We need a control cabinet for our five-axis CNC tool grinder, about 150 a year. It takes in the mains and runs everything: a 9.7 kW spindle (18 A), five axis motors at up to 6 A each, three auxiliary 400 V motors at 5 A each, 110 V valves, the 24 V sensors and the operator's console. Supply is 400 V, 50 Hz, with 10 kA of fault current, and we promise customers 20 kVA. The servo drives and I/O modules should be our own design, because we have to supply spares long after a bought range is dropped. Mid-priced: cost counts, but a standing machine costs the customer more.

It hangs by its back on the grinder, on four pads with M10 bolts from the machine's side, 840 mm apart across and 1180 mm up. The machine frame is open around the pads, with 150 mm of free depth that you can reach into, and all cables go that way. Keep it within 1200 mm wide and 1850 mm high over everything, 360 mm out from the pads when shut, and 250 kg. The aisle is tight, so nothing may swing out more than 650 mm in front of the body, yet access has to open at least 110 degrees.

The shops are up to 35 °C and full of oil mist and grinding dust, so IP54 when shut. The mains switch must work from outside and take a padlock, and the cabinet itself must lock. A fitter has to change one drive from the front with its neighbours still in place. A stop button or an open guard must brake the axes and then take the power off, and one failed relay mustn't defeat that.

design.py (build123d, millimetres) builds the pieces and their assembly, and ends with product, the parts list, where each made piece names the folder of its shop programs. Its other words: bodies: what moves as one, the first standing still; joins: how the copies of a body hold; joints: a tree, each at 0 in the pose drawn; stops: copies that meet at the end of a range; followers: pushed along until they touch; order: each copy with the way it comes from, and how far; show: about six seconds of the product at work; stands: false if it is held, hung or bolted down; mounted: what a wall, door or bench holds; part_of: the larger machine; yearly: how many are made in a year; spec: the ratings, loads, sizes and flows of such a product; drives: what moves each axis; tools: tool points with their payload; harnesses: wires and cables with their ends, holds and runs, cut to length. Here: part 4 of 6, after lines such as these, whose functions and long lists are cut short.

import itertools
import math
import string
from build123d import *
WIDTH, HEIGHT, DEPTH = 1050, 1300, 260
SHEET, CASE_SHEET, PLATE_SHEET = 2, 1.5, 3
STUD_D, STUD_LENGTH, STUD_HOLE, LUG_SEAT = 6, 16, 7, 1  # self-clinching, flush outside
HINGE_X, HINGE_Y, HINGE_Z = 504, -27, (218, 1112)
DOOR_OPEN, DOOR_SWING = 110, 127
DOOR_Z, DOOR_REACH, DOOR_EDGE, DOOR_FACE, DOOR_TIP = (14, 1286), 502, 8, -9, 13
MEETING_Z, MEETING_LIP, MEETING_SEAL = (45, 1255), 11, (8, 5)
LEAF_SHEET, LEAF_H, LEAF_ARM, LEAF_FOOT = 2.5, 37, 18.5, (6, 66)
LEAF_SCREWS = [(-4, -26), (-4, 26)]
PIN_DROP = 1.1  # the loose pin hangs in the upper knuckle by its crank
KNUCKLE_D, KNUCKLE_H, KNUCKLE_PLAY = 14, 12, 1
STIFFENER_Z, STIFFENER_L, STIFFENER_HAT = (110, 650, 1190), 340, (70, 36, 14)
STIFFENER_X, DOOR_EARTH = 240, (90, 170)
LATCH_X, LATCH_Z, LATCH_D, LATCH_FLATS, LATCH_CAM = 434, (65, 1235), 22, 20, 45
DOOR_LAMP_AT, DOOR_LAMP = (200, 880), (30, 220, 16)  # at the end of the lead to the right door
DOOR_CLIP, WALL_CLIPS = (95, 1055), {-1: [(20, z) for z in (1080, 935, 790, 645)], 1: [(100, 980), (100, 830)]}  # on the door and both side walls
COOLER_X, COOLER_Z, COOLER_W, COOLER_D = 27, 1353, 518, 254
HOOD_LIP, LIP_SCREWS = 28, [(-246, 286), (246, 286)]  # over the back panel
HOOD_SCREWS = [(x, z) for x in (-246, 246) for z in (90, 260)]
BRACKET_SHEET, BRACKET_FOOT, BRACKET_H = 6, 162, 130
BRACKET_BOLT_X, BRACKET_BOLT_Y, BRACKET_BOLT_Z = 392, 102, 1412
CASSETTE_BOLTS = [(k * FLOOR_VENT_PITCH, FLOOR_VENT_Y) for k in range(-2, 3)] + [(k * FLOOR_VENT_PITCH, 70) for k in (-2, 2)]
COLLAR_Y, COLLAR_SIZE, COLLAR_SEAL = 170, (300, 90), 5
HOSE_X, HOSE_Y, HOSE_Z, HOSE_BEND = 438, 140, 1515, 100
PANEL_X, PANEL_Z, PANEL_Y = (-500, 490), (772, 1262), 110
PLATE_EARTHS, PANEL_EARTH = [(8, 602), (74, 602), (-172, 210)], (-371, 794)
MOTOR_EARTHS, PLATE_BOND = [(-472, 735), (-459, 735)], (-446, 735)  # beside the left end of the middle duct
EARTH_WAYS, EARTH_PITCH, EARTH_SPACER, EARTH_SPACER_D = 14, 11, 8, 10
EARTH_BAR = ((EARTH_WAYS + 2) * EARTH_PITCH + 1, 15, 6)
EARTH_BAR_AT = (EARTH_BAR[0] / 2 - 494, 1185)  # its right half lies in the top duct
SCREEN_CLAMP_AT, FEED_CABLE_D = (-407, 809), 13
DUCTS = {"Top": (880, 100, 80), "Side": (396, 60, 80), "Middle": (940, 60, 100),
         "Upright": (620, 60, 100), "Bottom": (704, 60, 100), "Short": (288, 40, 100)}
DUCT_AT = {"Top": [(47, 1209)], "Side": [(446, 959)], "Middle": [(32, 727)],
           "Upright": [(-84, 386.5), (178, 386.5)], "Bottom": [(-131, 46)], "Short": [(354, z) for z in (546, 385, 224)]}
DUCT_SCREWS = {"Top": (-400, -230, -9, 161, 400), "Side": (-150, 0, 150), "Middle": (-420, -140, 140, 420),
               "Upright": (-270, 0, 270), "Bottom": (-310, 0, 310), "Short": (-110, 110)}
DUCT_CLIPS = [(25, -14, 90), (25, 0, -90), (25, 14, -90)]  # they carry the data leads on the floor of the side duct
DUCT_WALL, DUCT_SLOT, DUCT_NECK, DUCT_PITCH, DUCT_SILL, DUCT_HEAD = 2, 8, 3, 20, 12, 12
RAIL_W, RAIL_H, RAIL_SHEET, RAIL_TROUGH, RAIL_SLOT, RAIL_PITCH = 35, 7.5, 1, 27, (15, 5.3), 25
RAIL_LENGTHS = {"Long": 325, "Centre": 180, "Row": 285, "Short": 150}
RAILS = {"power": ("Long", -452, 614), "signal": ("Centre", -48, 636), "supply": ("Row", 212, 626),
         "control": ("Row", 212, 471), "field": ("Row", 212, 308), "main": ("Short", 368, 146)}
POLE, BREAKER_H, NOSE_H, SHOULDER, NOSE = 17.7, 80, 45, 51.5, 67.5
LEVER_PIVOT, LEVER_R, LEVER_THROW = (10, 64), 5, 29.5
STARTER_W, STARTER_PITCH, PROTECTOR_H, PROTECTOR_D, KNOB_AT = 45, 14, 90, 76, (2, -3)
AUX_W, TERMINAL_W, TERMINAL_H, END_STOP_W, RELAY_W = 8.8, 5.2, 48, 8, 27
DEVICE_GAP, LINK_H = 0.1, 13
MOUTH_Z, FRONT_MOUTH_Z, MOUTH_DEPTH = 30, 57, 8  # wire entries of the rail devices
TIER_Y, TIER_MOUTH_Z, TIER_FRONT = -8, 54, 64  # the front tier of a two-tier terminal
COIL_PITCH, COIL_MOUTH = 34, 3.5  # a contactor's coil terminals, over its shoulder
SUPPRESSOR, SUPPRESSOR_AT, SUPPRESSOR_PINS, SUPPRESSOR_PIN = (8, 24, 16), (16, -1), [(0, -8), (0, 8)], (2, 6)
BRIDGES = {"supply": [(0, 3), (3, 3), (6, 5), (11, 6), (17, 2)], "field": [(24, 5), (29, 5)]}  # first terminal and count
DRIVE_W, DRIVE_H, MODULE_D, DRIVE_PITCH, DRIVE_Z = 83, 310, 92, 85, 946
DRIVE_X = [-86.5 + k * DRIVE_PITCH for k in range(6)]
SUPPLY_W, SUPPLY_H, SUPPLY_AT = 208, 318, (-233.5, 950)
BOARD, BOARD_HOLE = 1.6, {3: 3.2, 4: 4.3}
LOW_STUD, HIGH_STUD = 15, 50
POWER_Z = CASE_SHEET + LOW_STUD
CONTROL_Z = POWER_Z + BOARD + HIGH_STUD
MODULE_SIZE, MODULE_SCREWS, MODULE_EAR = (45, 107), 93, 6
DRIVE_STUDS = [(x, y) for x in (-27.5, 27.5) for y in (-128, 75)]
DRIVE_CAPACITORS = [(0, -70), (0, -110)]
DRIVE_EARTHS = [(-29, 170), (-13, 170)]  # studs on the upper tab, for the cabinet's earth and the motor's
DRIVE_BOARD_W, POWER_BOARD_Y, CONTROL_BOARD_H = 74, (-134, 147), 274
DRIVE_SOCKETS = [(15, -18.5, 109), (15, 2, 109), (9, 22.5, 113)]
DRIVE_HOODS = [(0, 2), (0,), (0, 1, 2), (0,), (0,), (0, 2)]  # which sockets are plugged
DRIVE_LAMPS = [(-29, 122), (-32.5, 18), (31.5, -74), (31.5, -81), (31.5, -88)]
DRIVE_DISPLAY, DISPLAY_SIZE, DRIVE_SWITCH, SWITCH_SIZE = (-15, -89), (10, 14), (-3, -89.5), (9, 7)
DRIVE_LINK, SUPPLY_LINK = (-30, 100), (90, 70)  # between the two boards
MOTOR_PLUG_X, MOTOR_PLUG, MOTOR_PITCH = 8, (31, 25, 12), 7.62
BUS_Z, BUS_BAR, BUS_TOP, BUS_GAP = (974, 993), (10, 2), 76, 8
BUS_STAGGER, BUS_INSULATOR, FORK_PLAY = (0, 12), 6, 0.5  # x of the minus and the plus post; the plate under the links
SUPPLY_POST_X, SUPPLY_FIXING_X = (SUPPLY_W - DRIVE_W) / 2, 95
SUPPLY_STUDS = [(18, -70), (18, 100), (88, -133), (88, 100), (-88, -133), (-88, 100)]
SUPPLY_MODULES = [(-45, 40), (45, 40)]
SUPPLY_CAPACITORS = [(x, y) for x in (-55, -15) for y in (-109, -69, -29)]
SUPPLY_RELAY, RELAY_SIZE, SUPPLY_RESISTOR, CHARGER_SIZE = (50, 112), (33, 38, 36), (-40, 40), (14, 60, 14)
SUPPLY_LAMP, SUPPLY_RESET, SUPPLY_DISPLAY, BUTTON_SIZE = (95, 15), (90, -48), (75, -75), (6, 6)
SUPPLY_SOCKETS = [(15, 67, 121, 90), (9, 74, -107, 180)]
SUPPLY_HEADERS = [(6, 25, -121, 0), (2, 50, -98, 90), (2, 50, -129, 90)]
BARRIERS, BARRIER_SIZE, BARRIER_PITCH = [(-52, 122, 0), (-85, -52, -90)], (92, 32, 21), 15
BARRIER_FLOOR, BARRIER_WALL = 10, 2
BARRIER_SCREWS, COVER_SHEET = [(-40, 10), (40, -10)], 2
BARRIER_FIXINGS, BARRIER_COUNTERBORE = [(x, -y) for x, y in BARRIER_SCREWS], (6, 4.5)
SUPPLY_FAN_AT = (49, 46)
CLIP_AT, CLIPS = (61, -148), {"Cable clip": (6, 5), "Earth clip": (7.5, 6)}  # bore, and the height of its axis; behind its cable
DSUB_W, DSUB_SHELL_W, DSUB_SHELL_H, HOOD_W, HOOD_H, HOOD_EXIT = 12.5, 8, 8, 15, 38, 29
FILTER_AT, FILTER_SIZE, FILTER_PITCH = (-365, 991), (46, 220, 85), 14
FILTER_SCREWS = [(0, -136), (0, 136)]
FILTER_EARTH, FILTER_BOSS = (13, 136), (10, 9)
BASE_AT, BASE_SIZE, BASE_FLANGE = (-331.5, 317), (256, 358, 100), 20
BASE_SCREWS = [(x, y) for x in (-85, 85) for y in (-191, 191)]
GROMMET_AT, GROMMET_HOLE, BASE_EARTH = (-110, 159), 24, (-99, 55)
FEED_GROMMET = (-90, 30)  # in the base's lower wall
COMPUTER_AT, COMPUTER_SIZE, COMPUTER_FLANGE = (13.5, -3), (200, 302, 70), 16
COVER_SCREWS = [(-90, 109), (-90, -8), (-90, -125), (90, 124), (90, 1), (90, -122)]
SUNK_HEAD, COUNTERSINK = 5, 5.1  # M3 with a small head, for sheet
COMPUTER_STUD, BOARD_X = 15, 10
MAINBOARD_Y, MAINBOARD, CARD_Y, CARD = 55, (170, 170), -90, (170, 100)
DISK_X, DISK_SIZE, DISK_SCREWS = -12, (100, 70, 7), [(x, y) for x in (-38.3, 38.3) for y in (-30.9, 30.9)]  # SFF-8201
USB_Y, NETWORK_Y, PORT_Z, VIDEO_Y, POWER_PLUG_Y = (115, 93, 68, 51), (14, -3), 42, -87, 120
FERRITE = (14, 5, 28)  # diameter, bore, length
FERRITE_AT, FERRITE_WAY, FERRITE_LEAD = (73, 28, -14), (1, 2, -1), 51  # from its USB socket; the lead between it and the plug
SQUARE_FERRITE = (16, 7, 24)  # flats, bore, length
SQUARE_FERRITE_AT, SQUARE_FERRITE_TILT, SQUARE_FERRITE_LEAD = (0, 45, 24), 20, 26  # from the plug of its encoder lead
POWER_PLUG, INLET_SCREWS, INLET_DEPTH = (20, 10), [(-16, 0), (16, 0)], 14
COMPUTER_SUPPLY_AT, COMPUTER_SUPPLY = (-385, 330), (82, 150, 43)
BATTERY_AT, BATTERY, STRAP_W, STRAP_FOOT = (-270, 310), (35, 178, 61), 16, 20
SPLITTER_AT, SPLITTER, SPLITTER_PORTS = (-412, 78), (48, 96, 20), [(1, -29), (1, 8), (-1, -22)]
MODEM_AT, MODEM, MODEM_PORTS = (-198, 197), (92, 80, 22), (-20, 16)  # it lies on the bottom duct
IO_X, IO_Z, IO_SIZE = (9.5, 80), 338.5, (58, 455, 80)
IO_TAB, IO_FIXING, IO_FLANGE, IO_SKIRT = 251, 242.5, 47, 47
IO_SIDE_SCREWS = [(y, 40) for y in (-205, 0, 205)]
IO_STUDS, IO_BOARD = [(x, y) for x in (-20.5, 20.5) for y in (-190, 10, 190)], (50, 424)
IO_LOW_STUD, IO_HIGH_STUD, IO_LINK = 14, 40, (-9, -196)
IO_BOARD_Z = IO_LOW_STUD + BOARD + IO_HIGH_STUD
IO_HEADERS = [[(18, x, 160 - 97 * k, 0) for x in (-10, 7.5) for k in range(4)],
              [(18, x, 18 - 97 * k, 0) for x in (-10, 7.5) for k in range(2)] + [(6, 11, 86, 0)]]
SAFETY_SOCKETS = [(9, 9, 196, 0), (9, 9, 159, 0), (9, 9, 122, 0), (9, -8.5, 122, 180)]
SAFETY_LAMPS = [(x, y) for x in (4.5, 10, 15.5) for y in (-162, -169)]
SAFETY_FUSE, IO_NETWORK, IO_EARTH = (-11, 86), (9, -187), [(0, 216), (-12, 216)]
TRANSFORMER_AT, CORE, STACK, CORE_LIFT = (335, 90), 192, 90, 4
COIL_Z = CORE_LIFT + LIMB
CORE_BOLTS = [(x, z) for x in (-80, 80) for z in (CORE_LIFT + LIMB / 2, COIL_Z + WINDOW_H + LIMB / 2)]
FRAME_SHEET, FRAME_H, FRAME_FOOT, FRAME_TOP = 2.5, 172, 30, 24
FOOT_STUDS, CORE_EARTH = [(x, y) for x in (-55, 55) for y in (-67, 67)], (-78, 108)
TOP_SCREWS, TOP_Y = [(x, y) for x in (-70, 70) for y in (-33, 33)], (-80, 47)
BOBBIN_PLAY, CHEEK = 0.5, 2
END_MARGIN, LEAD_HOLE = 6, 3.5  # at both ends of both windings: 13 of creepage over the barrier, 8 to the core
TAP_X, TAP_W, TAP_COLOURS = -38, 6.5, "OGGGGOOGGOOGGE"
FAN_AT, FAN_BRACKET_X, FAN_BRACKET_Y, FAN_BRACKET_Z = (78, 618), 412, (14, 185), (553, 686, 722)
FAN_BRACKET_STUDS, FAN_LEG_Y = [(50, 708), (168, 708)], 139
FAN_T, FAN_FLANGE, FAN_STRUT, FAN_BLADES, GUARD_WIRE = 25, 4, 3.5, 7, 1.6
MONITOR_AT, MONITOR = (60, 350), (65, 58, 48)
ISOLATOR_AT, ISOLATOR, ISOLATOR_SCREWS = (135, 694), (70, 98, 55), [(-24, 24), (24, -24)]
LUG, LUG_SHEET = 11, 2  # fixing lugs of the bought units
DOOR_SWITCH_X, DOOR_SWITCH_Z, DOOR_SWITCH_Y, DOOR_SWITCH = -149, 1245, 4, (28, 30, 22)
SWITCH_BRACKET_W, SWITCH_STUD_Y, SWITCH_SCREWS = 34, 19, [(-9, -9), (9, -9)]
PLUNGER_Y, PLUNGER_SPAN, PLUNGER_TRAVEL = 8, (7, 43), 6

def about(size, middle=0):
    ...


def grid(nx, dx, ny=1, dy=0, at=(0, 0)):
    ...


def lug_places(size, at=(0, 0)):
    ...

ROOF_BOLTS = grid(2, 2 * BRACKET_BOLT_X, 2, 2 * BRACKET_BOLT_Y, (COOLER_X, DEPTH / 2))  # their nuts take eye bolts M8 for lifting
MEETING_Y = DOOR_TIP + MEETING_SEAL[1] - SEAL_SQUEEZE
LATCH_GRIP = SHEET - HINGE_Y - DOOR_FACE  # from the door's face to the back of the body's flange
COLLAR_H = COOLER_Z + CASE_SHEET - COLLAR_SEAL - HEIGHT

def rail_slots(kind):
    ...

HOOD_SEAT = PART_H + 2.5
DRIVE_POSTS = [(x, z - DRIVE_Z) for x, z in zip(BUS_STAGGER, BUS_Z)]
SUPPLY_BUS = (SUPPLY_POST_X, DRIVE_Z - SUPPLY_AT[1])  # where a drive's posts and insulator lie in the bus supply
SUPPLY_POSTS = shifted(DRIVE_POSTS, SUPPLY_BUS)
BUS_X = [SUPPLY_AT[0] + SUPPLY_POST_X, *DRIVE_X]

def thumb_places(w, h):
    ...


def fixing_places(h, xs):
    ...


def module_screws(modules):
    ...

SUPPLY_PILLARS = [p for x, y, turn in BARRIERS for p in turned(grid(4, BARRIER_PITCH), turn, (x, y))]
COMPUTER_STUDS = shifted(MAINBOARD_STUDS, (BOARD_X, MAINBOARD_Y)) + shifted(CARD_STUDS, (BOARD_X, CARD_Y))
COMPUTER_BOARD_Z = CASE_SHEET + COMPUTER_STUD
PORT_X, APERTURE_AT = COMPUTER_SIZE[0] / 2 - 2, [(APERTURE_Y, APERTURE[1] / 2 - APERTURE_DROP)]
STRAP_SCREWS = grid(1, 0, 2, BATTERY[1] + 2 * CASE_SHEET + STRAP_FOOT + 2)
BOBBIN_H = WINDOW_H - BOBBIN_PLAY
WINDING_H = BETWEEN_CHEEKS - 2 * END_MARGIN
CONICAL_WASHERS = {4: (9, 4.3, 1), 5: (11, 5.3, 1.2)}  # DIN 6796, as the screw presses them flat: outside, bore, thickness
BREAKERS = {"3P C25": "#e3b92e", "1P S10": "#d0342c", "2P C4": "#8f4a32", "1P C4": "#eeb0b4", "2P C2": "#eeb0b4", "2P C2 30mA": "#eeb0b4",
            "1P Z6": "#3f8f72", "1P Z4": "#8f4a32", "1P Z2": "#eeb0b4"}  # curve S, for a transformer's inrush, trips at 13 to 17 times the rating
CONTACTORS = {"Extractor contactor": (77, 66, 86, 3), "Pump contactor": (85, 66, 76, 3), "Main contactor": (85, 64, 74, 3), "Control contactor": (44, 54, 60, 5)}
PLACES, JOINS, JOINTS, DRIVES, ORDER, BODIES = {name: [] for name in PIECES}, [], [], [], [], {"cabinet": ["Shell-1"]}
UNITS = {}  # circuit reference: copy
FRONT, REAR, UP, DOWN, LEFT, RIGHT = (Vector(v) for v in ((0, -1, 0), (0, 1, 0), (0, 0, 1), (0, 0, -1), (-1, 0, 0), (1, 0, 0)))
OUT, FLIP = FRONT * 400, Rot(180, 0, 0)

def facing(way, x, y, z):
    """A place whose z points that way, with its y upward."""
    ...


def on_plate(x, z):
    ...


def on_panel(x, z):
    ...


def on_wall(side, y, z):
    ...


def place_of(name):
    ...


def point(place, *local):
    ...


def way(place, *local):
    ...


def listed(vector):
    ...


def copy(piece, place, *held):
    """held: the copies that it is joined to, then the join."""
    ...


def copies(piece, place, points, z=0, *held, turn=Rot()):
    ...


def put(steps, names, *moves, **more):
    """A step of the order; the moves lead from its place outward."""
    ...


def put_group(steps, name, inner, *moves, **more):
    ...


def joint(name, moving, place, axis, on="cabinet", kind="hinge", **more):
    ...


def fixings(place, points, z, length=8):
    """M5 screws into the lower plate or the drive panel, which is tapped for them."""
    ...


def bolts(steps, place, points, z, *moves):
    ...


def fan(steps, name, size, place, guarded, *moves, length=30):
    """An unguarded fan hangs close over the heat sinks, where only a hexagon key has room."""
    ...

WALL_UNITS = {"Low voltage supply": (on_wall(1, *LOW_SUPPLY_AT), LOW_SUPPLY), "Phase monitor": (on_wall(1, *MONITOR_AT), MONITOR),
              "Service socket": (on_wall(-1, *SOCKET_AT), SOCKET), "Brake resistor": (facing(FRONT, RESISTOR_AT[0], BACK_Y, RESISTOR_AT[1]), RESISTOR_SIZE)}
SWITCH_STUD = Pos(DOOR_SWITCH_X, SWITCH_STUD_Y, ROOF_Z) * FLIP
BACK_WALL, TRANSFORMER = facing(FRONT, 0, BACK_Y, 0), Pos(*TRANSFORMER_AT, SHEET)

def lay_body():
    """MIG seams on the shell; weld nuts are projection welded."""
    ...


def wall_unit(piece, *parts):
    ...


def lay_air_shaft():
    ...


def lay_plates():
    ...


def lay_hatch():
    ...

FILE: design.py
# What each rail carries from the left: its first x, then (piece, circuit reference or count).
ROWS = {
    "power": (-446, [("End stop", 1), ("Extractor contactor", "K1"), ("Pump contactor", "K2"), ("Auxiliary switch", "K2 aux"), ("Motor protector", "Q1"),
                     ("Auxiliary switch", "Q1 aux"), ("Motor protector", "Q2"), ("Auxiliary switch", "Q2 aux"), ("Breaker 3P C25", "F1"),
                     ("Breaker 1P S10", "F2"), ("Breaker 1P S10", "F3"), ("End stop", 1)]),
    "signal": (-46, [("End stop", 1), ("Tier terminal", 27), ("Earth terminal", 3), ("End stop", 1)]),
    "supply": (222, [("End stop", 1), ("Breaker 1P C4", "F4"), ("Breaker 2P C4", "F5"), ("Breaker 2P C4", "F6"), ("Terminal", 6), ("Orange terminal", 5),
                     ("Terminal", 9), ("Earth terminal", 2), ("Breaker 2P C2 30mA", "F13"), ("End stop", 1)]),
    "control": (218, [("End stop", 1), ("Relay socket", "K3"), ("Breaker 1P Z6", "F7"), ("Breaker 1P Z4", "F8"), ("Auxiliary switch", "F8 aux"),
                      ("Breaker 1P Z6", "F9"), ("Breaker 2P C2", "F10"), ("Control contactor", "K4"), ("Auxiliary switch", "F11 aux"),
                      ("Breaker 1P Z4", "F11"), ("Breaker 1P Z2", "F12"), ("Control contactor", "K5"), ("End stop", 1)]),
    "field": (228, [("End stop", 1), ("Tier terminal", 24), ("Terminal", 10), ("Motor protector", "Q3"), ("Terminal", 1), ("End stop", 1)]),
    "main": (372, [("End stop", 1), ("Main contactor", "K6"), ("Terminal", 6), ("Earth terminal", 1), ("Main contactor", "K7"), ("End stop", 1)]),
}
DEVICE_W = {"End stop": END_STOP_W, "Auxiliary switch": AUX_W, "Relay socket": RELAY_W, "Motor protector": STARTER_W,
            **dict.fromkeys(("Terminal", "Tier terminal", "Orange terminal", "Earth terminal"), TERMINAL_W), **dict.fromkeys(CONTACTORS, STARTER_W),
            **{f"Breaker {rating}": int(rating[0]) * POLE for rating in BREAKERS}}
TERMINALS = {row: [] for row in ROWS}


def rail_device(piece, reference, place, rail):
    names = [copy(piece, place, rail, "clamp")]  # by the spring clip in its foot; an end stop by its screw
    if piece.startswith("Breaker"):
        pivot = place * Pos(0, *LEVER_PIVOT)
        names.append(copy(piece.replace("Breaker", "Breaker lever"), pivot * Rot(-LEVER_THROW, 0, 0)))
        joint(f"breaker {reference}", names[1:], pivot, (1, 0, 0), range=[0, 2 * LEVER_THROW], holds_by=names[:])
    if piece == "Motor protector":
        pivot = place * Pos(*KNOB_AT, PROTECTOR_D)
        names += [copy("Protector knob", pivot), copy("Protector dial", place * Pos(-16, 0, PROTECTOR_D))]
        joint(f"protector {reference}", names[1:2], pivot, (0, 0, 1), range=[0, 90], holds_by=names[:2])
    return names


def lay_rails():
    for row, (kind, left, z) in RAILS.items():
        length = RAIL_LENGTHS[kind]
        place, slots = on_plate(left + length / 2, z), rail_slots(kind)
        aside = (FRONT * 30, LEFT * 50, OUT) if left > 0 else (OUT,)
        rail = put(ORDER, copy(f"{kind} rail", place), *aside)
        put(ORDER, fixings(place, [slots[0], slots[len(slots) // 2 - 1], slots[-2 if left > 0 else -1]], RAIL_SHEET), *aside)
        x, devices = ROWS[row][0], []
        for piece, reference in ROWS[row][1]:
            for _ in range(reference if isinstance(reference, int) else 1):
                w = DEVICE_W[piece]
                names = rail_device(piece, reference, on_plate(x + w / 2, z), rail)
                devices.append((names, LEFT * (x + w - left + 2) if left > 0 else RIGHT * (left + length - x + 2)))
                if isinstance(reference, str):
                    UNITS[reference] = names[0]
                if w == TERMINAL_W:
                    TERMINALS[row].append(names[0])
                x += w + DEVICE_GAP
        for names, slide in devices[::-1] if left > 0 else devices:
            put(ORDER, names, slide, OUT)
    for row, bridges in BRIDGES.items():
        for first, ways in bridges:
            place = place_of(TERMINALS[row][first]) * Pos((ways - 1) / 2 * (TERMINAL_W + DEVICE_GAP), 0, 0)
            put(ORDER, copy(f"Bridge {ways} way", place, *TERMINALS[row][first:first + ways], "clamp"), OUT)
    put(ORDER, copy("Plug in relay", place_of(UNITS["K3"]), UNITS["K3"], "press"), OUT)
    put(ORDER, copies("Coil suppressor", place_of(UNITS["K2"]), [SUPPRESSOR_AT], CONTACTORS["Pump contactor"][2], UNITS["K2"], "press"), OUT)
    UNITS["K7 aux"] = put(ORDER, copy("Contact block", place_of(UNITS["K7"]) * Pos(0, 0, CONTACTORS["Main contactor"][2]), UNITS["K7"], "clamp"), FRONT * 10, LEFT * 60, OUT)
    put(ORDER, [copy("Feed block", place_of(UNITS[f]) * Pos(0, BREAKER_H / 2, 0), UNITS[f], "clamp") for f in ("F5", "F6", "F10")], UP * 12, OUT)
    for f in ("F4", "F7", "F8", "F9", "F11", "F12"):
        UNITS[f"{f} feed"] = put(ORDER, copy("Pole feed block", place_of(UNITS[f]) * Pos(0, BREAKER_H / 2, 0), UNITS[f], "clamp"), UP * 12, OUT)
    between = (STARTER_W + AUX_W) / 2 + DEVICE_GAP
    UNITS["link"] = put(ORDER, copy("Protector link", place_of(UNITS["Q1"]) * Pos(between, PROTECTOR_H / 2, 0), UNITS["Q1"], UNITS["Q2"], "clamp"), UP * 12, OUT)


def duct_place(kind, at):
    return (on_panel if kind in ("Top", "Side") else on_plate)(*at) * Rot(0, 0, 90 * (kind in ("Side", "Upright")))


def duct_way(kind, lid=False):
    """Ducts that reach behind the rim are moved aside on their way through the opening."""
    aside = {"Top": LEFT * 30 + DOWN * 5, "Side": LEFT * 10, "Middle": LEFT * 27, "Bottom": RIGHT * 10 + UP * 32, "Short": LEFT * 40}.get(kind)
    return (FRONT * (12 if lid else 16), aside, OUT) if aside else (OUT,)


def lay_ducts():
    for kind in ("Bottom", "Middle", "Short", "Upright", "Top", "Side"):
        for at in DUCT_AT[kind]:
            place = duct_place(kind, at)
            put(ORDER, copy(f"{kind} duct", place), *duct_way(kind))
            put(ORDER, fixings(place, [(x, 0) for x in DUCT_SCREWS[kind]], DUCT_WALL), OUT)
    floor = duct_place("Side", *DUCT_AT["Side"]) * Pos(0, 0, DUCT_WALL)
    UNITS["duct clips"] = put(ORDER, [copy("Cable clip", floor * Pos(x, y, 0) * Rot(0, 0, turn), "Side duct-1", "glue") for x, y, turn in DUCT_CLIPS], OUT)


def lay_duct_lids():
    for kind, places in DUCT_AT.items():
        for k, at in enumerate(places):
            lid = copy(f"{kind} duct lid", duct_place(kind, at) * Pos(0, 0, DUCTS[kind][2]), f"{kind} duct-{k + 1}", "snap")
            put(ORDER, lid, *duct_way(kind, lid=True))


def lay_earthing():
    place, ends = on_panel(*EARTH_BAR_AT), grid(2, (EARTH_WAYS + 1) * EARTH_PITCH)
    moves, top = (FRONT * 84, RIGHT * 20, OUT), EARTH_SPACER + EARTH_BAR[2]
    put(ORDER, copies("Earth bar spacer", place, ends), *moves)
    put(ORDER, copy("Earth bar", place * Pos(0, 0, EARTH_SPACER)), *moves)
    put(ORDER, fixings(place, ends, top, 20), *moves)
    UNITS["earth bar"] = put(ORDER, copies("Screw M5x8", place, grid(EARTH_WAYS, EARTH_PITCH), top + 1), *moves)
    UNITS["plate earths"] = put(ORDER, fixings(on_plate(0, 0), PLATE_EARTHS, 1) + fixings(on_panel(0, 0), [PANEL_EARTH], 1), OUT)
    *UNITS["motor earths"], UNITS["plate bond"] = put(ORDER, fixings(on_plate(0, 0), [*MOTOR_EARTHS, PLATE_BOND], LUG_SEAT), OUT)
    place = on_panel(*SCREEN_CLAMP_AT)
    put(ORDER, copy("Screen clamp", place), OUT)
    put(ORDER, fixings(place, grid(1, 0, 2, FEED_CABLE_D + 2 * CASE_SHEET + 18), CASE_SHEET), OUT)


def on_board(steps, board, place, parts):
    """parts: (piece, x, y, turn), soldered."""
    return put(steps, [copy(piece, place * Pos(x, y, BOARD) * Rot(0, 0, turn), board, "solder") for piece, x, y, turn in parts], FRONT * 70)


def upper_board(steps, piece, place, link, parts, bus=None):
    board = put(steps, copy(piece, place))
    put(steps, copy("Stacking socket", place * Pos(*link, 0), board, "solder"), REAR * 20)
    soldered = on_board(steps, board, place, parts)
    if bus:
        put(steps, copy("Bus insulator", place * Pos(*bus, BOARD), board, "glue"), FRONT * 40)
    return soldered


def connector_parts(sockets=(), headers=()):
    return [(f"Dsub {pins} socket", *at) for pins, *at in sockets] + [(f"Header {ways} way", *at) for ways, *at in headers]


def plug_in(piece, socket):
    return copy(piece, place_of(socket) * Pos(0, 0, HOOD_SEAT), socket, "press")


def power_unit(name, kind, place, size, ends, studs, link, bus, modules, power_parts, control_parts):
    """Case, sink and the two boards of a drive or of the bus supply. Gives its steps, and what stands on each board."""
    steps, h = [], size[1]
    case = put(steps, copy(f"{kind} case", place))
    ends = put(steps, [copy(end, place * Rot(0, 0, 180 * k) * Pos(0, h / 2, 0), case, "weld") for k, end in enumerate(ends)], FRONT * 100)  # spot welds
    if kind == "Drive":
        put(steps, copy("Drive side", place, *ends, "weld"), LEFT * 20)
        UNITS[f"{name} earths"] = put(steps, copies("Clinch stud", place, DRIVE_EARTHS, 0, case, "press"), REAR * 30)
        put(steps, copies("Flange nut", place, DRIVE_EARTHS, CASE_SHEET + LUG_SEAT), FRONT * 30)
    put(steps, copy(f"{kind} heat sink", place), REAR * 40)
    put(steps, copies(f"Standoff M4x{LOW_STUD}", place, studs, CASE_SHEET), FRONT * 110)
    inner, level = [], place * Pos(0, 0, POWER_Z)
    board = put(inner, copy(f"{kind} power board", level))
    put(inner, [copy(piece, place * Pos(*at, 0), board, "solder") for piece, at in modules], REAR * 20)
    power = on_board(inner, board, level, [*power_parts, (f"Stacking header {HIGH_STUD}", *link, 0)])
    put_group(steps, f"{name} power board", inner, FRONT * 3, DOWN * (6.5 if kind == "Drive" else 1), FRONT * 100)
    put(steps, copies("Screw M5x12", place, module_screws([at for _, at in modules]), MODULE_EAR), FRONT * 110)
    put(steps, copies(f"Standoff M4x{HIGH_STUD}", level, studs[:4], BOARD) + copies("Screw M4x6", level, studs[4:], BOARD), FRONT * 100)
    inner, level = [], place * Pos(0, 0, CONTROL_Z)
    control = upper_board(inner, f"{kind} control board", level, link, control_parts, bus)
    put_group(steps, f"{name} control board", inner, FRONT * 40)
    put(steps, copies("Screw M4x6", level, studs[:4], BOARD), FRONT * 50)
    return steps, power, control


def terminal_screws(d, length, place, points, z):
    put(ORDER, copies(f"Conical washer M{d}", place, points, z), OUT)
    put(ORDER, copies(f"Screw M{d}x{length}", place, points, z + CONICAL_WASHERS[d][2]), OUT)

def lay_drives():
    sockets, plugs = [], []
    for k, x in enumerate(DRIVE_X):
        place = on_panel(x, DRIVE_Z)
        steps, power, control = power_unit(
            f"drive {k + 1}", "Drive", place, (DRIVE_W, DRIVE_H), ["Drive end"] * 2, DRIVE_STUDS, DRIVE_LINK, (0, 0), [("Inverter module", (0, 0))],
            [("Motor header", MOTOR_PLUG_X, POWER_BOARD_Y[1], 0), *(("Capacitor", *at, -90) for at in DRIVE_CAPACITORS), *(("Bus post", *at, 0) for at in DRIVE_POSTS)],
            [*connector_parts([(*socket, 0) for socket in DRIVE_SOCKETS]), ("Display", *DRIVE_DISPLAY, 0), ("Address switch", *DRIVE_SWITCH, 0),
             *(("Lamp", *at, 0) for at in DRIVE_LAMPS)])
        put_group(ORDER, f"drive {k + 1}", steps, OUT)
        put(ORDER, fixings(place, fixing_places(DRIVE_H, [0]), CASE_SHEET), OUT)
        plugs.append(put(ORDER, copy("Motor plug", place_of(power[0]), power[0], "press"), UP * 20, OUT))
        sockets.append(control[:3])
    UNITS["motor plugs"], UNITS["drive sockets"] = plugs, sockets

    place = on_panel(*SUPPLY_AT)
    steps, _, UNITS["supply sockets"] = power_unit(
        "bus supply", "Supply", place, (SUPPLY_W, SUPPLY_H), ["Supply top", "Supply bottom"], SUPPLY_STUDS, SUPPLY_LINK, SUPPLY_BUS,
        list(zip(("Rectifier module", "Chopper module"), SUPPLY_MODULES)),
        [("Bypass relay", *SUPPLY_RELAY, 0), ("Charging resistor", *SUPPLY_RESISTOR, 0), *(("Capacitor", *at, 0) for at in SUPPLY_CAPACITORS),
         *(("Bus post", *at, 0) for at in SUPPLY_POSTS), *(("Terminal pillar", *at, 0) for at in SUPPLY_PILLARS)],
        [*connector_parts(SUPPLY_SOCKETS, SUPPLY_HEADERS), ("Display", *SUPPLY_DISPLAY, 0), ("Lamp", *SUPPLY_LAMP, 0), ("Reset button", *SUPPLY_RESET, 0)])
    fan(steps, "bus supply fan", 80, place * Pos(SUPPLY_FAN_AT[0], -SUPPLY_H / 2, SUPPLY_FAN_AT[1]) * Rot(90, 0, 0), True, DOWN * 50)
    put_group(ORDER, "bus supply", steps, OUT)
    put(ORDER, fixings(place, fixing_places(SUPPLY_H, about(2 * SUPPLY_FIXING_X)), CASE_SHEET), OUT)

    panel, t = on_panel(0, 0), BUS_BAR[1]
    both_poles = lambda xs: [(x + stagger, z) for x in xs for stagger, z in zip(BUS_STAGGER, BUS_Z)]
    middles = [(a + b) / 2 for a, b in itertools.pairwise(BUS_X)]
    put(ORDER, copies("Bus bar", panel, both_poles(middles[::2]), BUS_TOP) + copies("Bus spacer", panel, both_poles(BUS_X[-1:]), BUS_TOP), OUT)
    put(ORDER, copies("Bus bar", panel, both_poles(middles[1::2]), BUS_TOP + t), OUT)
    for xs, layers in ((BUS_X[:1], 1), (BUS_X[1:], 2)):
        terminal_screws(4, 12, panel, both_poles(xs), BUS_TOP + layers * t)
    shield = facing(RIGHT, DRIVE_X[-1] + DRIVE_W / 2, PANEL_Y - MODULE_D + 18, sum(BUS_Z) / 2)
    put(ORDER, copy("Bus end shield", shield, "Drive case-6", "glue"), RIGHT * 10, OUT)
    for k, x in enumerate(DRIVE_X):
        put(ORDER, copy("Drive front" if k else "Spindle drive front", on_panel(x, DRIVE_Z)), OUT)
        put(ORDER, copies("Thumb screw", on_panel(x, DRIVE_Z), thumb_places(DRIVE_W, DRIVE_H), MODULE_D), OUT)
    steps, seats = [], [place * Pos(x, y, MODULE_D) * Rot(0, 0, turn) for x, y, turn in BARRIERS]
    front = put(steps, copy("Supply front", place))
    put(steps, [nut for seat in seats for nut in copies("Clinch nut M3", seat, BARRIER_FIXINGS, -CASE_SHEET, front, "press", turn=FLIP)], REAR * 20)
    put_group(ORDER, "supply front", steps, OUT)
    put(ORDER, copies("Thumb screw", place, thumb_places(SUPPLY_W, SUPPLY_H), MODULE_D), OUT)
    UNITS["supply clip"] = put(ORDER, copy("Cable clip", place * Pos(*CLIP_AT, MODULE_D), "Supply front-1", "glue"), OUT)
    for seat in seats:
        put(ORDER, copy("Barrier block", seat), OUT)
        put(ORDER, copies("Screw M3x20", seat, BARRIER_FIXINGS, BARRIER_SIZE[2] - BARRIER_COUNTERBORE[1]), OUT)
        terminal_screws(5, 10, seat, grid(4, BARRIER_PITCH), BARRIER_FLOOR + LUG_SEAT)
        put(ORDER, copy("Barrier cover", seat * Pos(0, 0, BARRIER_SIZE[2])), OUT)
        put(ORDER, copies("Screw M3x25", seat, BARRIER_SCREWS, BARRIER_SIZE[2] + COVER_SHEET), OUT)
    put(ORDER, copy("Mains filter", on_panel(*FILTER_AT)), OUT)
    put(ORDER, fixings(on_panel(*FILTER_AT), FILTER_SCREWS, CASE_SHEET), OUT)
    UNITS["filter earth"] = put(ORDER, copy("Screw M5x8", on_panel(*FILTER_AT) * Pos(*FILTER_EARTH, FILTER_BOSS[1] + LUG_SEAT)), OUT)


COMPUTER = on_plate(*BASE_AT) * Pos(*COMPUTER_AT, BASE_SIZE[2])


def lay_computer():
    place = on_plate(*COMPUTER_SUPPLY_AT)
    put(ORDER, copy("Computer supply", place), OUT)
    put(ORDER, fixings(place, lug_places(COMPUTER_SUPPLY), LUG_SHEET), OUT)
    place = on_plate(*BATTERY_AT)
    put(ORDER, copy("Battery", place), OUT)
    put(ORDER, copy("Battery strap", place), OUT)
    put(ORDER, fixings(place, STRAP_SCREWS, CASE_SHEET), OUT)

    steps, place = [], on_plate(*BASE_AT)
    base = put(steps, copy("Computer base", place))
    put(steps, copy("Grommet", place * Pos(*GROMMET_AT, BASE_SIZE[2]), base, "snap"), FRONT * 20)
    put(steps, copy("Grommet", place * Pos(FEED_GROMMET[0], -BASE_SIZE[1] / 2, FEED_GROMMET[1]) * Rot(90, 0, 0), base, "snap"), DOWN * 30)
    side = place * Pos(BASE_SIZE[0] / 2, *BASE_EARTH) * Rot(0, 90, 0)
    UNITS["computer earth"] = put(steps, copy("Clinch stud", side * Pos(0, 0, -CASE_SHEET), base, "press"), LEFT * 20, REAR * 80)
    put(steps, copy("Flange nut", side * Pos(0, 0, LUG_SEAT)), RIGHT * 30)
    put(steps, copy("Computer case", COMPUTER), FRONT * 80)
    wall = COMPUTER * Pos(-COMPUTER_SIZE[0] / 2, POWER_PLUG_Y, PORT_Z) * Rot(0, -90, 90)
    inlet = put(steps, copy("Power inlet", wall * Pos(0, 0, -CASE_SHEET)), UP * 60)
    put(steps, copies("Screw M3x6", wall, INLET_SCREWS[1:]) + copies(f"Standoff M3x{COMPUTER_STUD}", wall, INLET_SCREWS[:1]), LEFT * 50)
    put(steps, copies(f"Standoff M3x{COMPUTER_STUD}", COMPUTER, COMPUTER_STUDS, CASE_SHEET), FRONT * 10, UP * 330)
    put(steps, copy("Mainboard", COMPUTER * Pos(BOARD_X, MAINBOARD_Y, COMPUTER_BOARD_Z)), FRONT * 2, UP * 250)
    inner, level = [], COMPUTER * Pos(BOARD_X, CARD_Y, COMPUTER_BOARD_Z)
    card = put(inner, copy("Carrier board", level))
    socket = level * Pos(COMPUTER_SIZE[0] / 2 + 0.5 - HOOD_SEAT - BOARD_X, VIDEO_Y - CARD_Y, BOARD + DSUB_W / 2) * Rot(0, 90, 0)
    UNITS["video socket"] = put(inner, copy("Video socket", socket, card, "solder"), FRONT * 30)
    put(inner, copy("Disk socket", level, card, "solder"), FRONT * 30)
    put(inner, copy("Disk", level * Pos(DISK_X, 0, BOARD)), FRONT * 30)
    put(inner, copies("Screw M3x6", level * Pos(DISK_X, 0, 0), DISK_SCREWS, turn=FLIP), REAR * 30)
    put_group(steps, "carrier", inner, LEFT * 10, FRONT * 4, DOWN * 180)
    put(steps, copies("Screw M3x6", COMPUTER, COMPUTER_STUDS, COMPUTER_BOARD_Z + BOARD), FRONT * 70)
    put(steps, copy("Computer cover", COMPUTER), FRONT * 80)
    put(steps, copies("Countersunk screw", COMPUTER, COVER_SCREWS, COMPUTER_SIZE[2] - (COUNTERSINK - SUNK_HEAD) / 2), FRONT * 20)
    put(steps, copy("Power plug", wall, inlet, "press"), LEFT * 50)
    put_group(ORDER, "computer", steps, OUT)
    put(ORDER, fixings(place, BASE_SCREWS, CASE_SHEET), OUT)


def lay_io_modules():
    w, _, d = IO_SIZE
    for safety, (kind, x) in enumerate(zip(("IO", "Safety"), IO_X)):
        steps, place = [], on_plate(x, IO_Z)
        back = put(steps, copy("IO back", place))
        put(steps, copies("Clinch standoff", place, IO_STUDS, 0, back, "press"), REAR * 30)
        inner, level = [], place * Pos(0, 0, IO_LOW_STUD)
        on_board(inner, put(inner, copy("Logic board", level)), level, [(f"Stacking header {IO_HIGH_STUD}", *IO_LINK, 0)])
        put_group(steps, f"{kind} logic board", inner, FRONT * 40)
        put(steps, copies(f"Standoff M3x{IO_HIGH_STUD}", place, IO_STUDS, IO_LOW_STUD + BOARD), FRONT * 40)
        inner, level = [], place * Pos(0, 0, IO_BOARD_Z)
        extras = [("Fuse holder", *SAFETY_FUSE, 0), *(("Lamp", *at, 0) for at in SAFETY_LAMPS)]
        UNITS[f"{kind} sockets"] = upper_board(inner, f"{kind} terminal board", level, IO_LINK,
                                               [("Network socket", *IO_NETWORK, 0), *connector_parts(SAFETY_SOCKETS * safety, IO_HEADERS[safety]), *extras * safety])
        put_group(steps, f"{kind} terminal board", inner, FRONT * 40)
        put(steps, copies("Screw M3x6", level, IO_STUDS, BOARD), FRONT * 50)
        inner = []
        cover = put(inner, copy(f"{kind} cover", place))
        put(inner, copy("Clinch nut M4", place * Pos(*IO_EARTH[safety], d - CASE_SHEET) * FLIP, cover, "press"), REAR * 90)
        put_group(steps, f"{kind} cover", inner, FRONT * 100)
        UNITS[f"{kind} earth"] = put(steps, copy("Screw M4x6", place * Pos(*IO_EARTH[safety], d + 1)), FRONT * 20)
        for s in (-1, 1):
            put(steps, [copy("Screw M3x6", place * Pos(s * w / 2, y, z) * Rot(0, s * 90, 0)) for y, z in IO_SIDE_SCREWS], RIGHT * s * 20)
        put_group(ORDER, f"{kind} module", steps, OUT)
        put(ORDER, fixings(place, grid(1, 0, 2, 2 * IO_FIXING), CASE_SHEET), OUT)


def lay_transformer():
    coil, low = [], TRANSFORMER * Pos(0, 0, COIL_Z)
    under = tube = put(coil, copy("Bobbin tube", low))
    put(coil, copy("Bobbin cheek", low, tube, "glue"), DOWN * 20)
    for layer, wrap in (("Primary", "Winding barrier"), ("Secondary", "Coil wrap")):
        for part, z in (("margin", 0), ("winding", END_MARGIN), ("margin", END_MARGIN + WINDING_H)):
            put(coil, copy(f"{layer} {part}", low * Pos(0, 0, CHEEK + z), under, "glue"), UP * 100)
        under = put(coil, copy(wrap, low * Pos(0, 0, CHEEK), f"{layer} winding-1", "glue"), UP * 100)
    put(coil, copy("Bobbin cheek", low * Pos(0, 0, BOBBIN_H - CHEEK), tube, "glue"), UP * 20)
    steps = []
    core = put(steps, copy("Core E", TRANSFORMER, tube, "glue"))
    put_group(steps, "coil", coil, UP * 120)
    put(steps, copy("Core yoke", TRANSFORMER), UP * 40)
    for turn, move, side in ((0, REAR, "rear"), (180, FRONT, "front")):
        inner, place = [], TRANSFORMER * Rot(0, 0, turn)
        frame = put(inner, copy("Transformer frame", place))
        if side == "front":
            seat = place * facing(REAR, CORE_EARTH[0], STACK / 2, CORE_EARTH[1])
            UNITS["core earth"] = put(inner, copy("Clinch stud", seat, frame, "press"), move * -30)
            put(inner, copy("Flange nut", seat * Pos(0, 0, FRAME_SHEET + LUG_SEAT)), move * 30)
        put_group(steps, f"{side} frame", inner, move * 70)
    face = STACK / 2 + FRAME_SHEET
    put(steps, copies("Core bolt", TRANSFORMER * facing(FRONT, 0, -face, 0), CORE_BOLTS), FRONT * 150)
    put(steps, copies("Core nut", TRANSFORMER * facing(REAR, 0, face, 0), CORE_BOLTS), REAR * 50)
    level = TRANSFORMER * Pos(0, 0, FRAME_H)
    top = put(steps, copy("Transformer top", level), UP * 20)
    put(steps, copies("Screw M5x8", level, TOP_SCREWS, SHEET), UP * 20)
    kinds = {"G": "Tap terminal", "O": "Orange tap terminal", "E": "Earth tap terminal"}
    UNITS["taps"] = [put(steps, copy(kinds[c], level * Pos(TAP_X + k * TAP_W, TOP_Y[0], 0), top, "clamp"), FRONT * 40) for k, c in enumerate(TAP_COLOURS)]
    put_group(ORDER, "transformer", steps, UP * 28, OUT)
    for s in (-1, 1):
        put(ORDER, copies("Flange nut", TRANSFORMER, [p for p in FOOT_STUDS if s * p[0] > 0], FRAME_SHEET), UP * 25, RIGHT * s * 65, UP * 10, OUT)


def lay_wall_clips():
    for (side, spots), kind in zip(WALL_CLIPS.items(), ("Earth clip", "Cable clip")):
        UNITS["wall clips", side] = put(ORDER, [copy(kind, on_wall(side, *at) * Rot(0, 0, 180), "Shell-1", "glue") for at in spots], LEFT * side * 60, OUT)


def lay_wall_units():
    place = on_wall(-1, *ISOLATOR_AT)
    put(ORDER, copy("Isolator", place), RIGHT * 5, FRONT * 70, RIGHT * 45, OUT)
    outside = facing(LEFT, -WIDTH / 2, *ISOLATOR_AT)
    handle = put(ORDER, [copy("Isolator plate", outside), copy("Isolator handle", outside)], LEFT * 60)
    put(ORDER, copies("Screw M4x16", outside, [(-x, y) for x, y in ISOLATOR_SCREWS], 4), LEFT * 60)
    joint("isolator", handle[1:], outside, (0, 0, -1), range=[0, 90], holds_by=handle)
    wall_unit("Service socket")
    wall_unit("Phase monitor", copy("Monitor terminals", WALL_UNITS["Phase monitor"][0] * Pos(8 - MONITOR[0] / 2, 0, MONITOR[2])))


def lay_supply_corner():
    steps = []
    put(steps, copy("Fan bracket", Pos()))
    put(steps, copy("Fan 120 guard", facing(RIGHT, FAN_BRACKET_X - GUARD_WIRE, *FAN_AT)), LEFT * 50)  # toward the service socket's breaker
    fan(steps, "supply fan", 120, facing(LEFT, FAN_BRACKET_X - GUARD_WIRE, *FAN_AT), True, LEFT * 50, length=35)
    put_group(ORDER, "supply fan", steps, LEFT * 16, FRONT * 10, DOWN * 28, LEFT * 40, OUT)
    put(ORDER, [copy("Flange nut", on_wall(1, *at) * Pos(0, 0, SHEET)) for at in FAN_BRACKET_STUDS], LEFT * 12.5, FRONT * 38, LEFT * 45, OUT)
    wall_unit("Low voltage supply")


def lay_door_switch():
    place = facing(FRONT, DOOR_SWITCH_X, DOOR_SWITCH_Y, DOOR_SWITCH_Z)
    put(ORDER, copy("Switch bracket", place), DOWN * 50, OUT)
    put(ORDER, copy("Flange nut", SWITCH_STUD * Pos(0, 0, SHEET)), DOWN * 90, OUT)
    switch = put(ORDER, [copy("Door switch", place), copy("Door switch plunger", place)], FRONT * 60)
    put(ORDER, copies("Screw M3x25", place, SWITCH_SCREWS, DOOR_SWITCH[2]), FRONT * 60)
    joint("door switch", switch[1:], place * Pos(0, PLUNGER_Y, DOOR_SWITCH[2]), (0, 0, -1), kind="slide", range=[0, PLUNGER_TRAVEL])


def lay_plugs():
    UNITS["drive hoods"] = [{k: plug_in(f"Dsub {DRIVE_SOCKETS[k][0]} hood", sockets[k]) for k in used} for sockets, used in zip(UNITS["drive sockets"], DRIVE_HOODS)]
    put(ORDER, [hood for hoods in UNITS["drive hoods"] for hood in hoods.values()], OUT)
    seat = place_of(UNITS["drive hoods"][2][1]) * Pos(*SQUARE_FERRITE_AT) * Rot(-90 - SQUARE_FERRITE_TILT, 0, 45)
    put(ORDER, copy("Square ferrite", seat), OUT)
    for unit, plugs in (("supply", [f"Dsub {s[0]} hood" for s in SUPPLY_SOCKETS] + [f"Plug {h[0]} way" for h in SUPPLY_HEADERS]),
                        ("IO", ["Network plug with ferrite"] + [f"Plug {h[0]} way" for h in IO_HEADERS[0]]),
                        ("Safety", ["Network plug with ferrite"] + ["Straight hood"] * 3 + ["Dsub 9 hood"] + [f"Plug {h[0]} way" for h in IO_HEADERS[1]])):
        UNITS[f"{unit} plugs"] = put(ORDER, [plug_in(piece, socket) for piece, socket in zip(plugs, UNITS[f"{unit} sockets"])], OUT)
    UNITS["computer plugs"] = put(ORDER, [copy(piece, COMPUTER * Pos(PORT_X, y, PORT_Z) * Rot(0, 90, 90), "Mainboard-1", "press")
                                          for piece, ys in (("USB plug", USB_Y), ("Network plug", NETWORK_Y)) for y in ys]
                                  + [plug_in("Video plug with bent tail", UNITS["video socket"])], RIGHT * 20, OUT)
    UNITS["ferrites"] = put(ORDER, [copy("Ferrite", Plane(place_of(plug).position + FERRITE_AT, z_dir=FERRITE_WAY).location)
                                    for plug in UNITS["computer plugs"][:len(USB_Y)]], OUT)
    steps, place = [], Pos(*MODEM_AT, DUCT_AT["Bottom"][0][1] + DUCTS["Bottom"][1] / 2)
    modem = put(steps, copy("Modem", place, "Bottom duct-1", "rests"))
    UNITS["modem plugs"] = put(steps, [copy(piece, place * facing(LEFT, -MODEM[0] / 2, y, MODEM[2] / 2), modem, "press")
                                       for piece, y in zip(("Network plug", "USB plug"), MODEM_PORTS)], LEFT * 20)
    put_group(ORDER, "modem", steps, UP * 5, OUT)
    place = Pos(*SPLITTER_AT, SHEET)
    splitter = put(ORDER, copy("Video splitter", place, "Floor-1", "rests"), UP * 50, OUT)
    for s, y in SPLITTER_PORTS:
        plug = copy("Video plug with ferrite" if s > 0 else "Video plug", place * Pos(s * SPLITTER[0] / 2, y, SPLITTER[2] / 2) * Rot(0, s * 90, 0), splitter, "press")
        put(ORDER, plug, RIGHT * s * 10, UP * 50, RIGHT * 30, OUT)
    UNITS["coupler plugs"] = put(ORDER, [plug_in("Video plug", f"Video coupler-{k}") for k in (1, 2)], FRONT * 120, RIGHT * 45, OUT)


def lay_cooler():
    steps, place = [], Pos(COOLER_X, DEPTH / 2, COOLER_Z)
    cradle = put(steps, copy("Cooler cradle", place))
    ends = {s: facing(RIGHT * s, COOLER_X + s * COOLER_W / 2, DEPTH / 2, BRACKET_BOLT_Z) for s in (-1, 1)}
    for s, end in ends.items():
        put(steps, copies("Clinch nut M6", end, grid(2, 2 * BRACKET_BOLT_Y), -SHEET, cradle, "press", turn=FLIP), LEFT * s * 30, UP * 300)
    walls = [(move, place * facing(move, *(move * COOLER_D / 2)), screws) for move, screws in ((FRONT, HOOD_SCREWS), (REAR, HOOD_SCREWS + LIP_SCREWS))]
    for move, wall, screws in walls:
        put(steps, copies("Clinch nut M5", wall, screws, -CASE_SHEET - SHEET, cradle, "press", turn=FLIP), move * -10, UP * 300)
    port = facing(RIGHT, COOLER_X + COOLER_W / 2, HOSE_Y, HOSE_Z)
    put(steps, copy("Hose spigot", port, cradle, "weld"), RIGHT * 50)
    put(steps, copy("Port seal", port * Pos(0, 0, -SHEET) * FLIP, cradle, "glue"), LEFT * 30, UP * 300)
    put(steps, copy("Cooling unit", place), LEFT * 3, UP * 320)
    put(steps, copies("Screw M6x12", place, CASSETTE_BOLTS, CASE_SHEET, turn=FLIP), DOWN * 30)
    put(steps, copy("Cooler hood", place), LEFT * 540)
    put(steps, copy("Cooler back", place), REAR * 40)
    for move, wall, screws in walls:
        put(steps, copies("Screw M5x8", wall, screws), move * 20)
    put(ORDER, copy("Collar seal", Pos(COOLER_X, COLLAR_Y, HEIGHT + COLLAR_H), cradle, "glue"), UP * 30)
    for s, piece in ((-1, "Left cooler bracket"), (1, "Right cooler bracket")):
        put(ORDER, copy(piece, Pos(COOLER_X + s * COOLER_W / 2, DEPTH / 2, HEIGHT) * Rot(0, 0, 90 - 90 * s)), UP * 80)
    bolts(ORDER, Pos(), ROOF_BOLTS, HEIGHT + BRACKET_SHEET, UP * 150)
    put_group(ORDER, "cooler", steps, UP * 120)
    for s, end in ends.items():
        put(ORDER, copies("Screw M6x16", end, grid(2, 2 * BRACKET_BOLT_Y), BRACKET_SHEET), RIGHT * s * 60)
    foot = Pos(HOSE_X, HOSE_Y, HEIGHT)
    hose = put(ORDER, copy("Air hose", foot), (UP + RIGHT) * 60)
    put(ORDER, [copy("Hose clip", seat * Pos(0, 0, 12), hose, "clamp") for seat in (foot, port)], in_place="opened")


DOORS = {side: Pos(side * HINGE_X, HINGE_Y, 0) * Rot(0, 0, side * DOOR_OPEN) for side in (-1, 1)}


def lay_doors():
    put(ORDER, copy("Door gasket", Pos(0, 0, HEIGHT / 2), "Rim end-1", "Rim end-2", "Rim side-1", "Rim side-2", "clamp"), FRONT * 60)
    for side, name in ((-1, "left door"), (1, "right door")):
        leaves = [Pos(side * HINGE_X, HINGE_Y, z) * Rot(0, 90 - 90 * side, 0) for z in HINGE_Z]
        put(ORDER, [copy("Hinge leaf", leaf) for leaf in leaves], FRONT * 60)
        put(ORDER, [s for leaf in leaves for s in copies("Screw M5x8", leaf * facing(FRONT, 0, -HINGE_Y, 0), LEAF_SCREWS, LEAF_SHEET)], FRONT * 60)
        steps, place = [], DOORS[side]
        inward, skin = way(place, 0, 60, 0), lambda x, z: place * facing(REAR, -side * x, DOOR_FACE + SHEET, z)
        door = put(steps, copy(name.capitalize(), place))
        parts = put(steps, [copy("Door stiffener", skin(STIFFENER_X, z), door, "weld") for z in STIFFENER_Z]  # spot welds
                    + [copy("Hinge knuckle", place * Pos(0, 0, z + dz) * Rot(0, 0, 90 - 90 * side), door, "weld") for z in HINGE_Z
                       for dz in (LEAF_H / 2, -LEAF_H / 2 - KNUCKLE_PLAY - KNUCKLE_H)], inward)[:]
        stud = UNITS[f"{name} earth"] = put(steps, copy("Clinch stud", skin(*DOOR_EARTH) * Pos(0, 0, -SHEET), door, "press"), -inward)
        parts += [stud, put(steps, copy("Flange nut", skin(*DOOR_EARTH) * Pos(0, 0, LUG_SEAT)), inward)]
        joint(name, parts, place * Pos(0, 0, HINGE_Z[0]), (0, 0, -side), range=[DOOR_OPEN - DOOR_SWING, DOOR_OPEN], holds_by="hand")
        if side < 0:
            cover = put(steps, copy("Cover strip", place, door, "weld"), -inward)  # spot welds
            parts += [cover, put(steps, copy("Strip seal", place, cover, "glue"), way(place, 40, 0, 0))]
        else:
            parts.append(put(steps, copy("Meeting seal", place * Pos(-DOOR_REACH - SHEET - MEETING_SEAL[0], MEETING_Y, 0), door, "glue"), -inward))
            seat, lugs = skin(*DOOR_LAMP_AT), lug_places(DOOR_LAMP)
            parts += put(steps, copies("Clinch stud", seat, lugs, -SHEET, door, "press"), -inward)
            UNITS["door clip"] = copy("Cable clip", skin(*DOOR_CLIP) * Rot(0, 0, 90), door, "glue")
            parts += put(steps, [copy("Door lamp", seat), UNITS["door clip"]], inward)
            parts += put(steps, copies("Flange nut", seat, lugs, LUG_SHEET), inward)
        for z, end in zip(LATCH_Z, ("lower", "upper")) if side < 0 else ():
            seat = place * facing(FRONT, LATCH_X, DOOR_FACE, z) * Rot(0, 0, 180 * (end == "lower"))
            housing, wing = put(steps, [copy("Latch housing", seat), copy("Latch wing", seat)], -inward)
            parts += [housing, put(steps, copy("Latch nut", seat * Pos(0, 0, -SHEET) * FLIP), inward)]
            cam = put(steps, copy("Latch cam", seat * Pos(0, 0, -LATCH_GRIP)), inward)
            screw = put(steps, copy("Screw M6x12", seat * Pos(0, 0, -LATCH_GRIP - PLATE_SHEET) * FLIP), inward)
            joint(f"{end} latch", [wing, cam, screw], seat, (0, 0, 1), on=name, range=[0, 90], holds_by=[housing, wing])
        put_group(ORDER, name, steps, way(place, 0, -25, 0), OUT)
        pins = [copy("Hinge pin", place * Pos(0, 0, z + LEAF_H / 2 + KNUCKLE_H - PIN_DROP) * Rot(0, 0, 90 - 90 * side), knuckle, "rests")
                for z, knuckle in zip(HINGE_Z, parts[len(STIFFENER_Z)::2])]
        parts += [door, *put(ORDER, pins, UP * 80, way(place, -side * 40, 20, 0), OUT)]


for lay in (lay_body, lay_air_shaft, lay_plates, lay_wall_clips, lay_rails, lay_ducts, lay_earthing, lay_wall_units, lay_drives, lay_computer,
            lay_io_modules, lay_transformer, lay_duct_lids, lay_supply_corner, lay_door_switch, lay_plugs, lay_cooler, lay_hatch, lay_doors):
    lay()


# ======== Wiring
# Mains, 400 V, 45 A with all loads at once: gland, fused isolator, protector link; for the drives, 25 A: main contactor K7, breaker F1, filter, bus supply.
# DC bus, 560 V 25 A: bus supply, bus bars, six drives; each has a motor lead and an encoder lead to the gland plate. Brake resistor on the DC barrier.
# Auxiliary motors, 400 V 5 A: protector Q1 and contactor K2, Q2 and K1, Q3 and K6, field glands.
# Transformer, 400 V 4.8 A from F2 and F3. 230 V 6.6 A: F4 the cooler, F5 the 24 V supply, F10 the computer, F13 the socket. 110 V 3 A: F6 the valves.
# Control, 24 V 14 A: F7 the bus supply and, by the ribbon, the drives; F8 the input-output module, the fans and the door lamp; F9 that module's outputs;
# F11 the safety module; F12 the sensors. 230 N, 110 N and 0 V are each bonded to earth on the supply rail.
# Stop button and guard, two channels: each feeds one relay of the safety module, which drops K4 and K5 within a second of braking. Their contacts, in series,
# cut K7, the 110 V valves, and the 24 V of the outputs with K1, K2 and K6. The brake resistor's thermostat drops K7 as well.
# Sensors and valves of the grinder: field and signal terminals, then sheathed cables with 24 V and its return.
# Earth, 16 mm2 from the mains gland to the bar; from there roof, panel, filter, bus supply, each drive, cooler and rail; both doors, the lower plate,
# the core and the other cases by a lead. Each motor and valve cable has an earth core; the screens of the drives' cables are bonded in their glands.
# Data: the first and the last drive are the Ethernet gateways of the ribbon's bus; the spindle's speed pulses reach the safety module by the ribbon too.

HARNESSES, USED_SLOTS = [], set()
LEAD_OUT = {"ring": 11, "flag": 4, "ferrule": 5, "screw": 2, "JST": 5.5, "SATA": 18, "Ferrite": FERRITE[2] / 2, "Square": SQUARE_FERRITE[2] / 2}
WIRE_D = {0.25: 1.4, 0.5: 1.7, 0.75: 2.3, 1.5: 3, 2.5: 3.7, 4: 4.2, 6: 4.8, 10: 6.1, 16: 7.4}  # section: over the insulation
DUCT_KEYS = {"top": ("Top", 0), "side": ("Side", 0), "middle": ("Middle", 0), "left": ("Upright", 0), "right": ("Upright", 1), "bottom": ("Bottom", 0),
             "row 1": ("Short", 0), "row 2": ("Short", 1), "row 3": ("Short", 2)}
PHASES, EARTH = ("L1", "L2", "L3"), "green-yellow"
CABLE_BEND, CORNER_CUT = 6, 8  # radius in diameters, where there is room; what a cable saves from one duct into the next
FEED_CORE = 0.75  # 24 V and its return in the field cables
FIELD_WAYS = [3, *range(4, 19, 2)]  # the channels of an 18-way plug that go to the grinder; ways 1 and 2 are its 0 V and 24 V
LUG_RISE = 0.25  # a lug's barrel is bent up from its face
BEFORE_LIDS = "@Safety module"
STEP_OF = {name: k for k, step in enumerate(ORDER) for name in step.get("put", [])}


def end(on, by, at, out, row=None, pitch=None):
    """A wire end, given in the coordinates of its copy."""
    place = place_of(on)
    more = {"row": row and listed(way(place, *row)), "pitch": pitch, "after": STEP_OF.get(on, 0) > STEP_OF[BEFORE_LIDS] and on}
    return {"on": on, "by": by, "at": listed(point(place, *at)), "out": listed(way(place, *out).normalized()), **{key: v for key, v in more.items() if v}}


def board_end(spot, reference):
    """A plug in a socket of a made board."""
    return {**spot, "socket": {"board": spot["on"], "ref": reference}}


def poles(unit, side, pole=0, x=0):
    """The upper (1) or lower (-1) terminals of a rail device; pole counts from its middle."""
    on = UNITS.get(unit, unit)
    piece = on.rpartition("-")[0]
    h, pitch = (CONTACTORS[piece][0], (STARTER_W - 5) / CONTACTORS[piece][3]) if piece in CONTACTORS else {
        "Motor protector": (PROTECTOR_H, STARTER_PITCH), "Feed block": (2 * LINK_H, POLE), "Protector link": (2 * LINK_H, STARTER_PITCH),
        "Pole feed block": (2 * LINK_H, POLE), "Relay socket": (BREAKER_H, 6.2), "Isolator": (ISOLATOR[1], POLE)}.get(piece, (BREAKER_H, POLE))
    return end(on, "ferrule", (x + pole * pitch, side * h / 2, MOUTH_Z), (0, side, 0), (1, 0, 0), pitch)


def terminals(row, first, count, side, every=1):
    """The upper (1) or lower (-1) side of some terminals, or their front tier (0)."""
    pitch, span = TERMINAL_W + DEVICE_GAP, (count - 1) * every
    mouth = (side * TERMINAL_H / 2, MOUTH_Z) if side else (TIER_Y, TIER_MOUTH_Z)
    return end(TERMINALS[row][first + (span + 1) // 2], "ferrule", (-pitch / 2 * (span % 2), *mouth), (0, side or 1, 0), (1, 0, 0), every * pitch)


def coil(contactor, side):
    h, shoulder, _, _ = CONTACTORS[UNITS[contactor].rpartition("-")[0]]
    return end(UNITS[contactor], "ferrule", (side * COIL_PITCH / 2, h / 4, shoulder + COIL_MOUTH), (0, 1, 0))
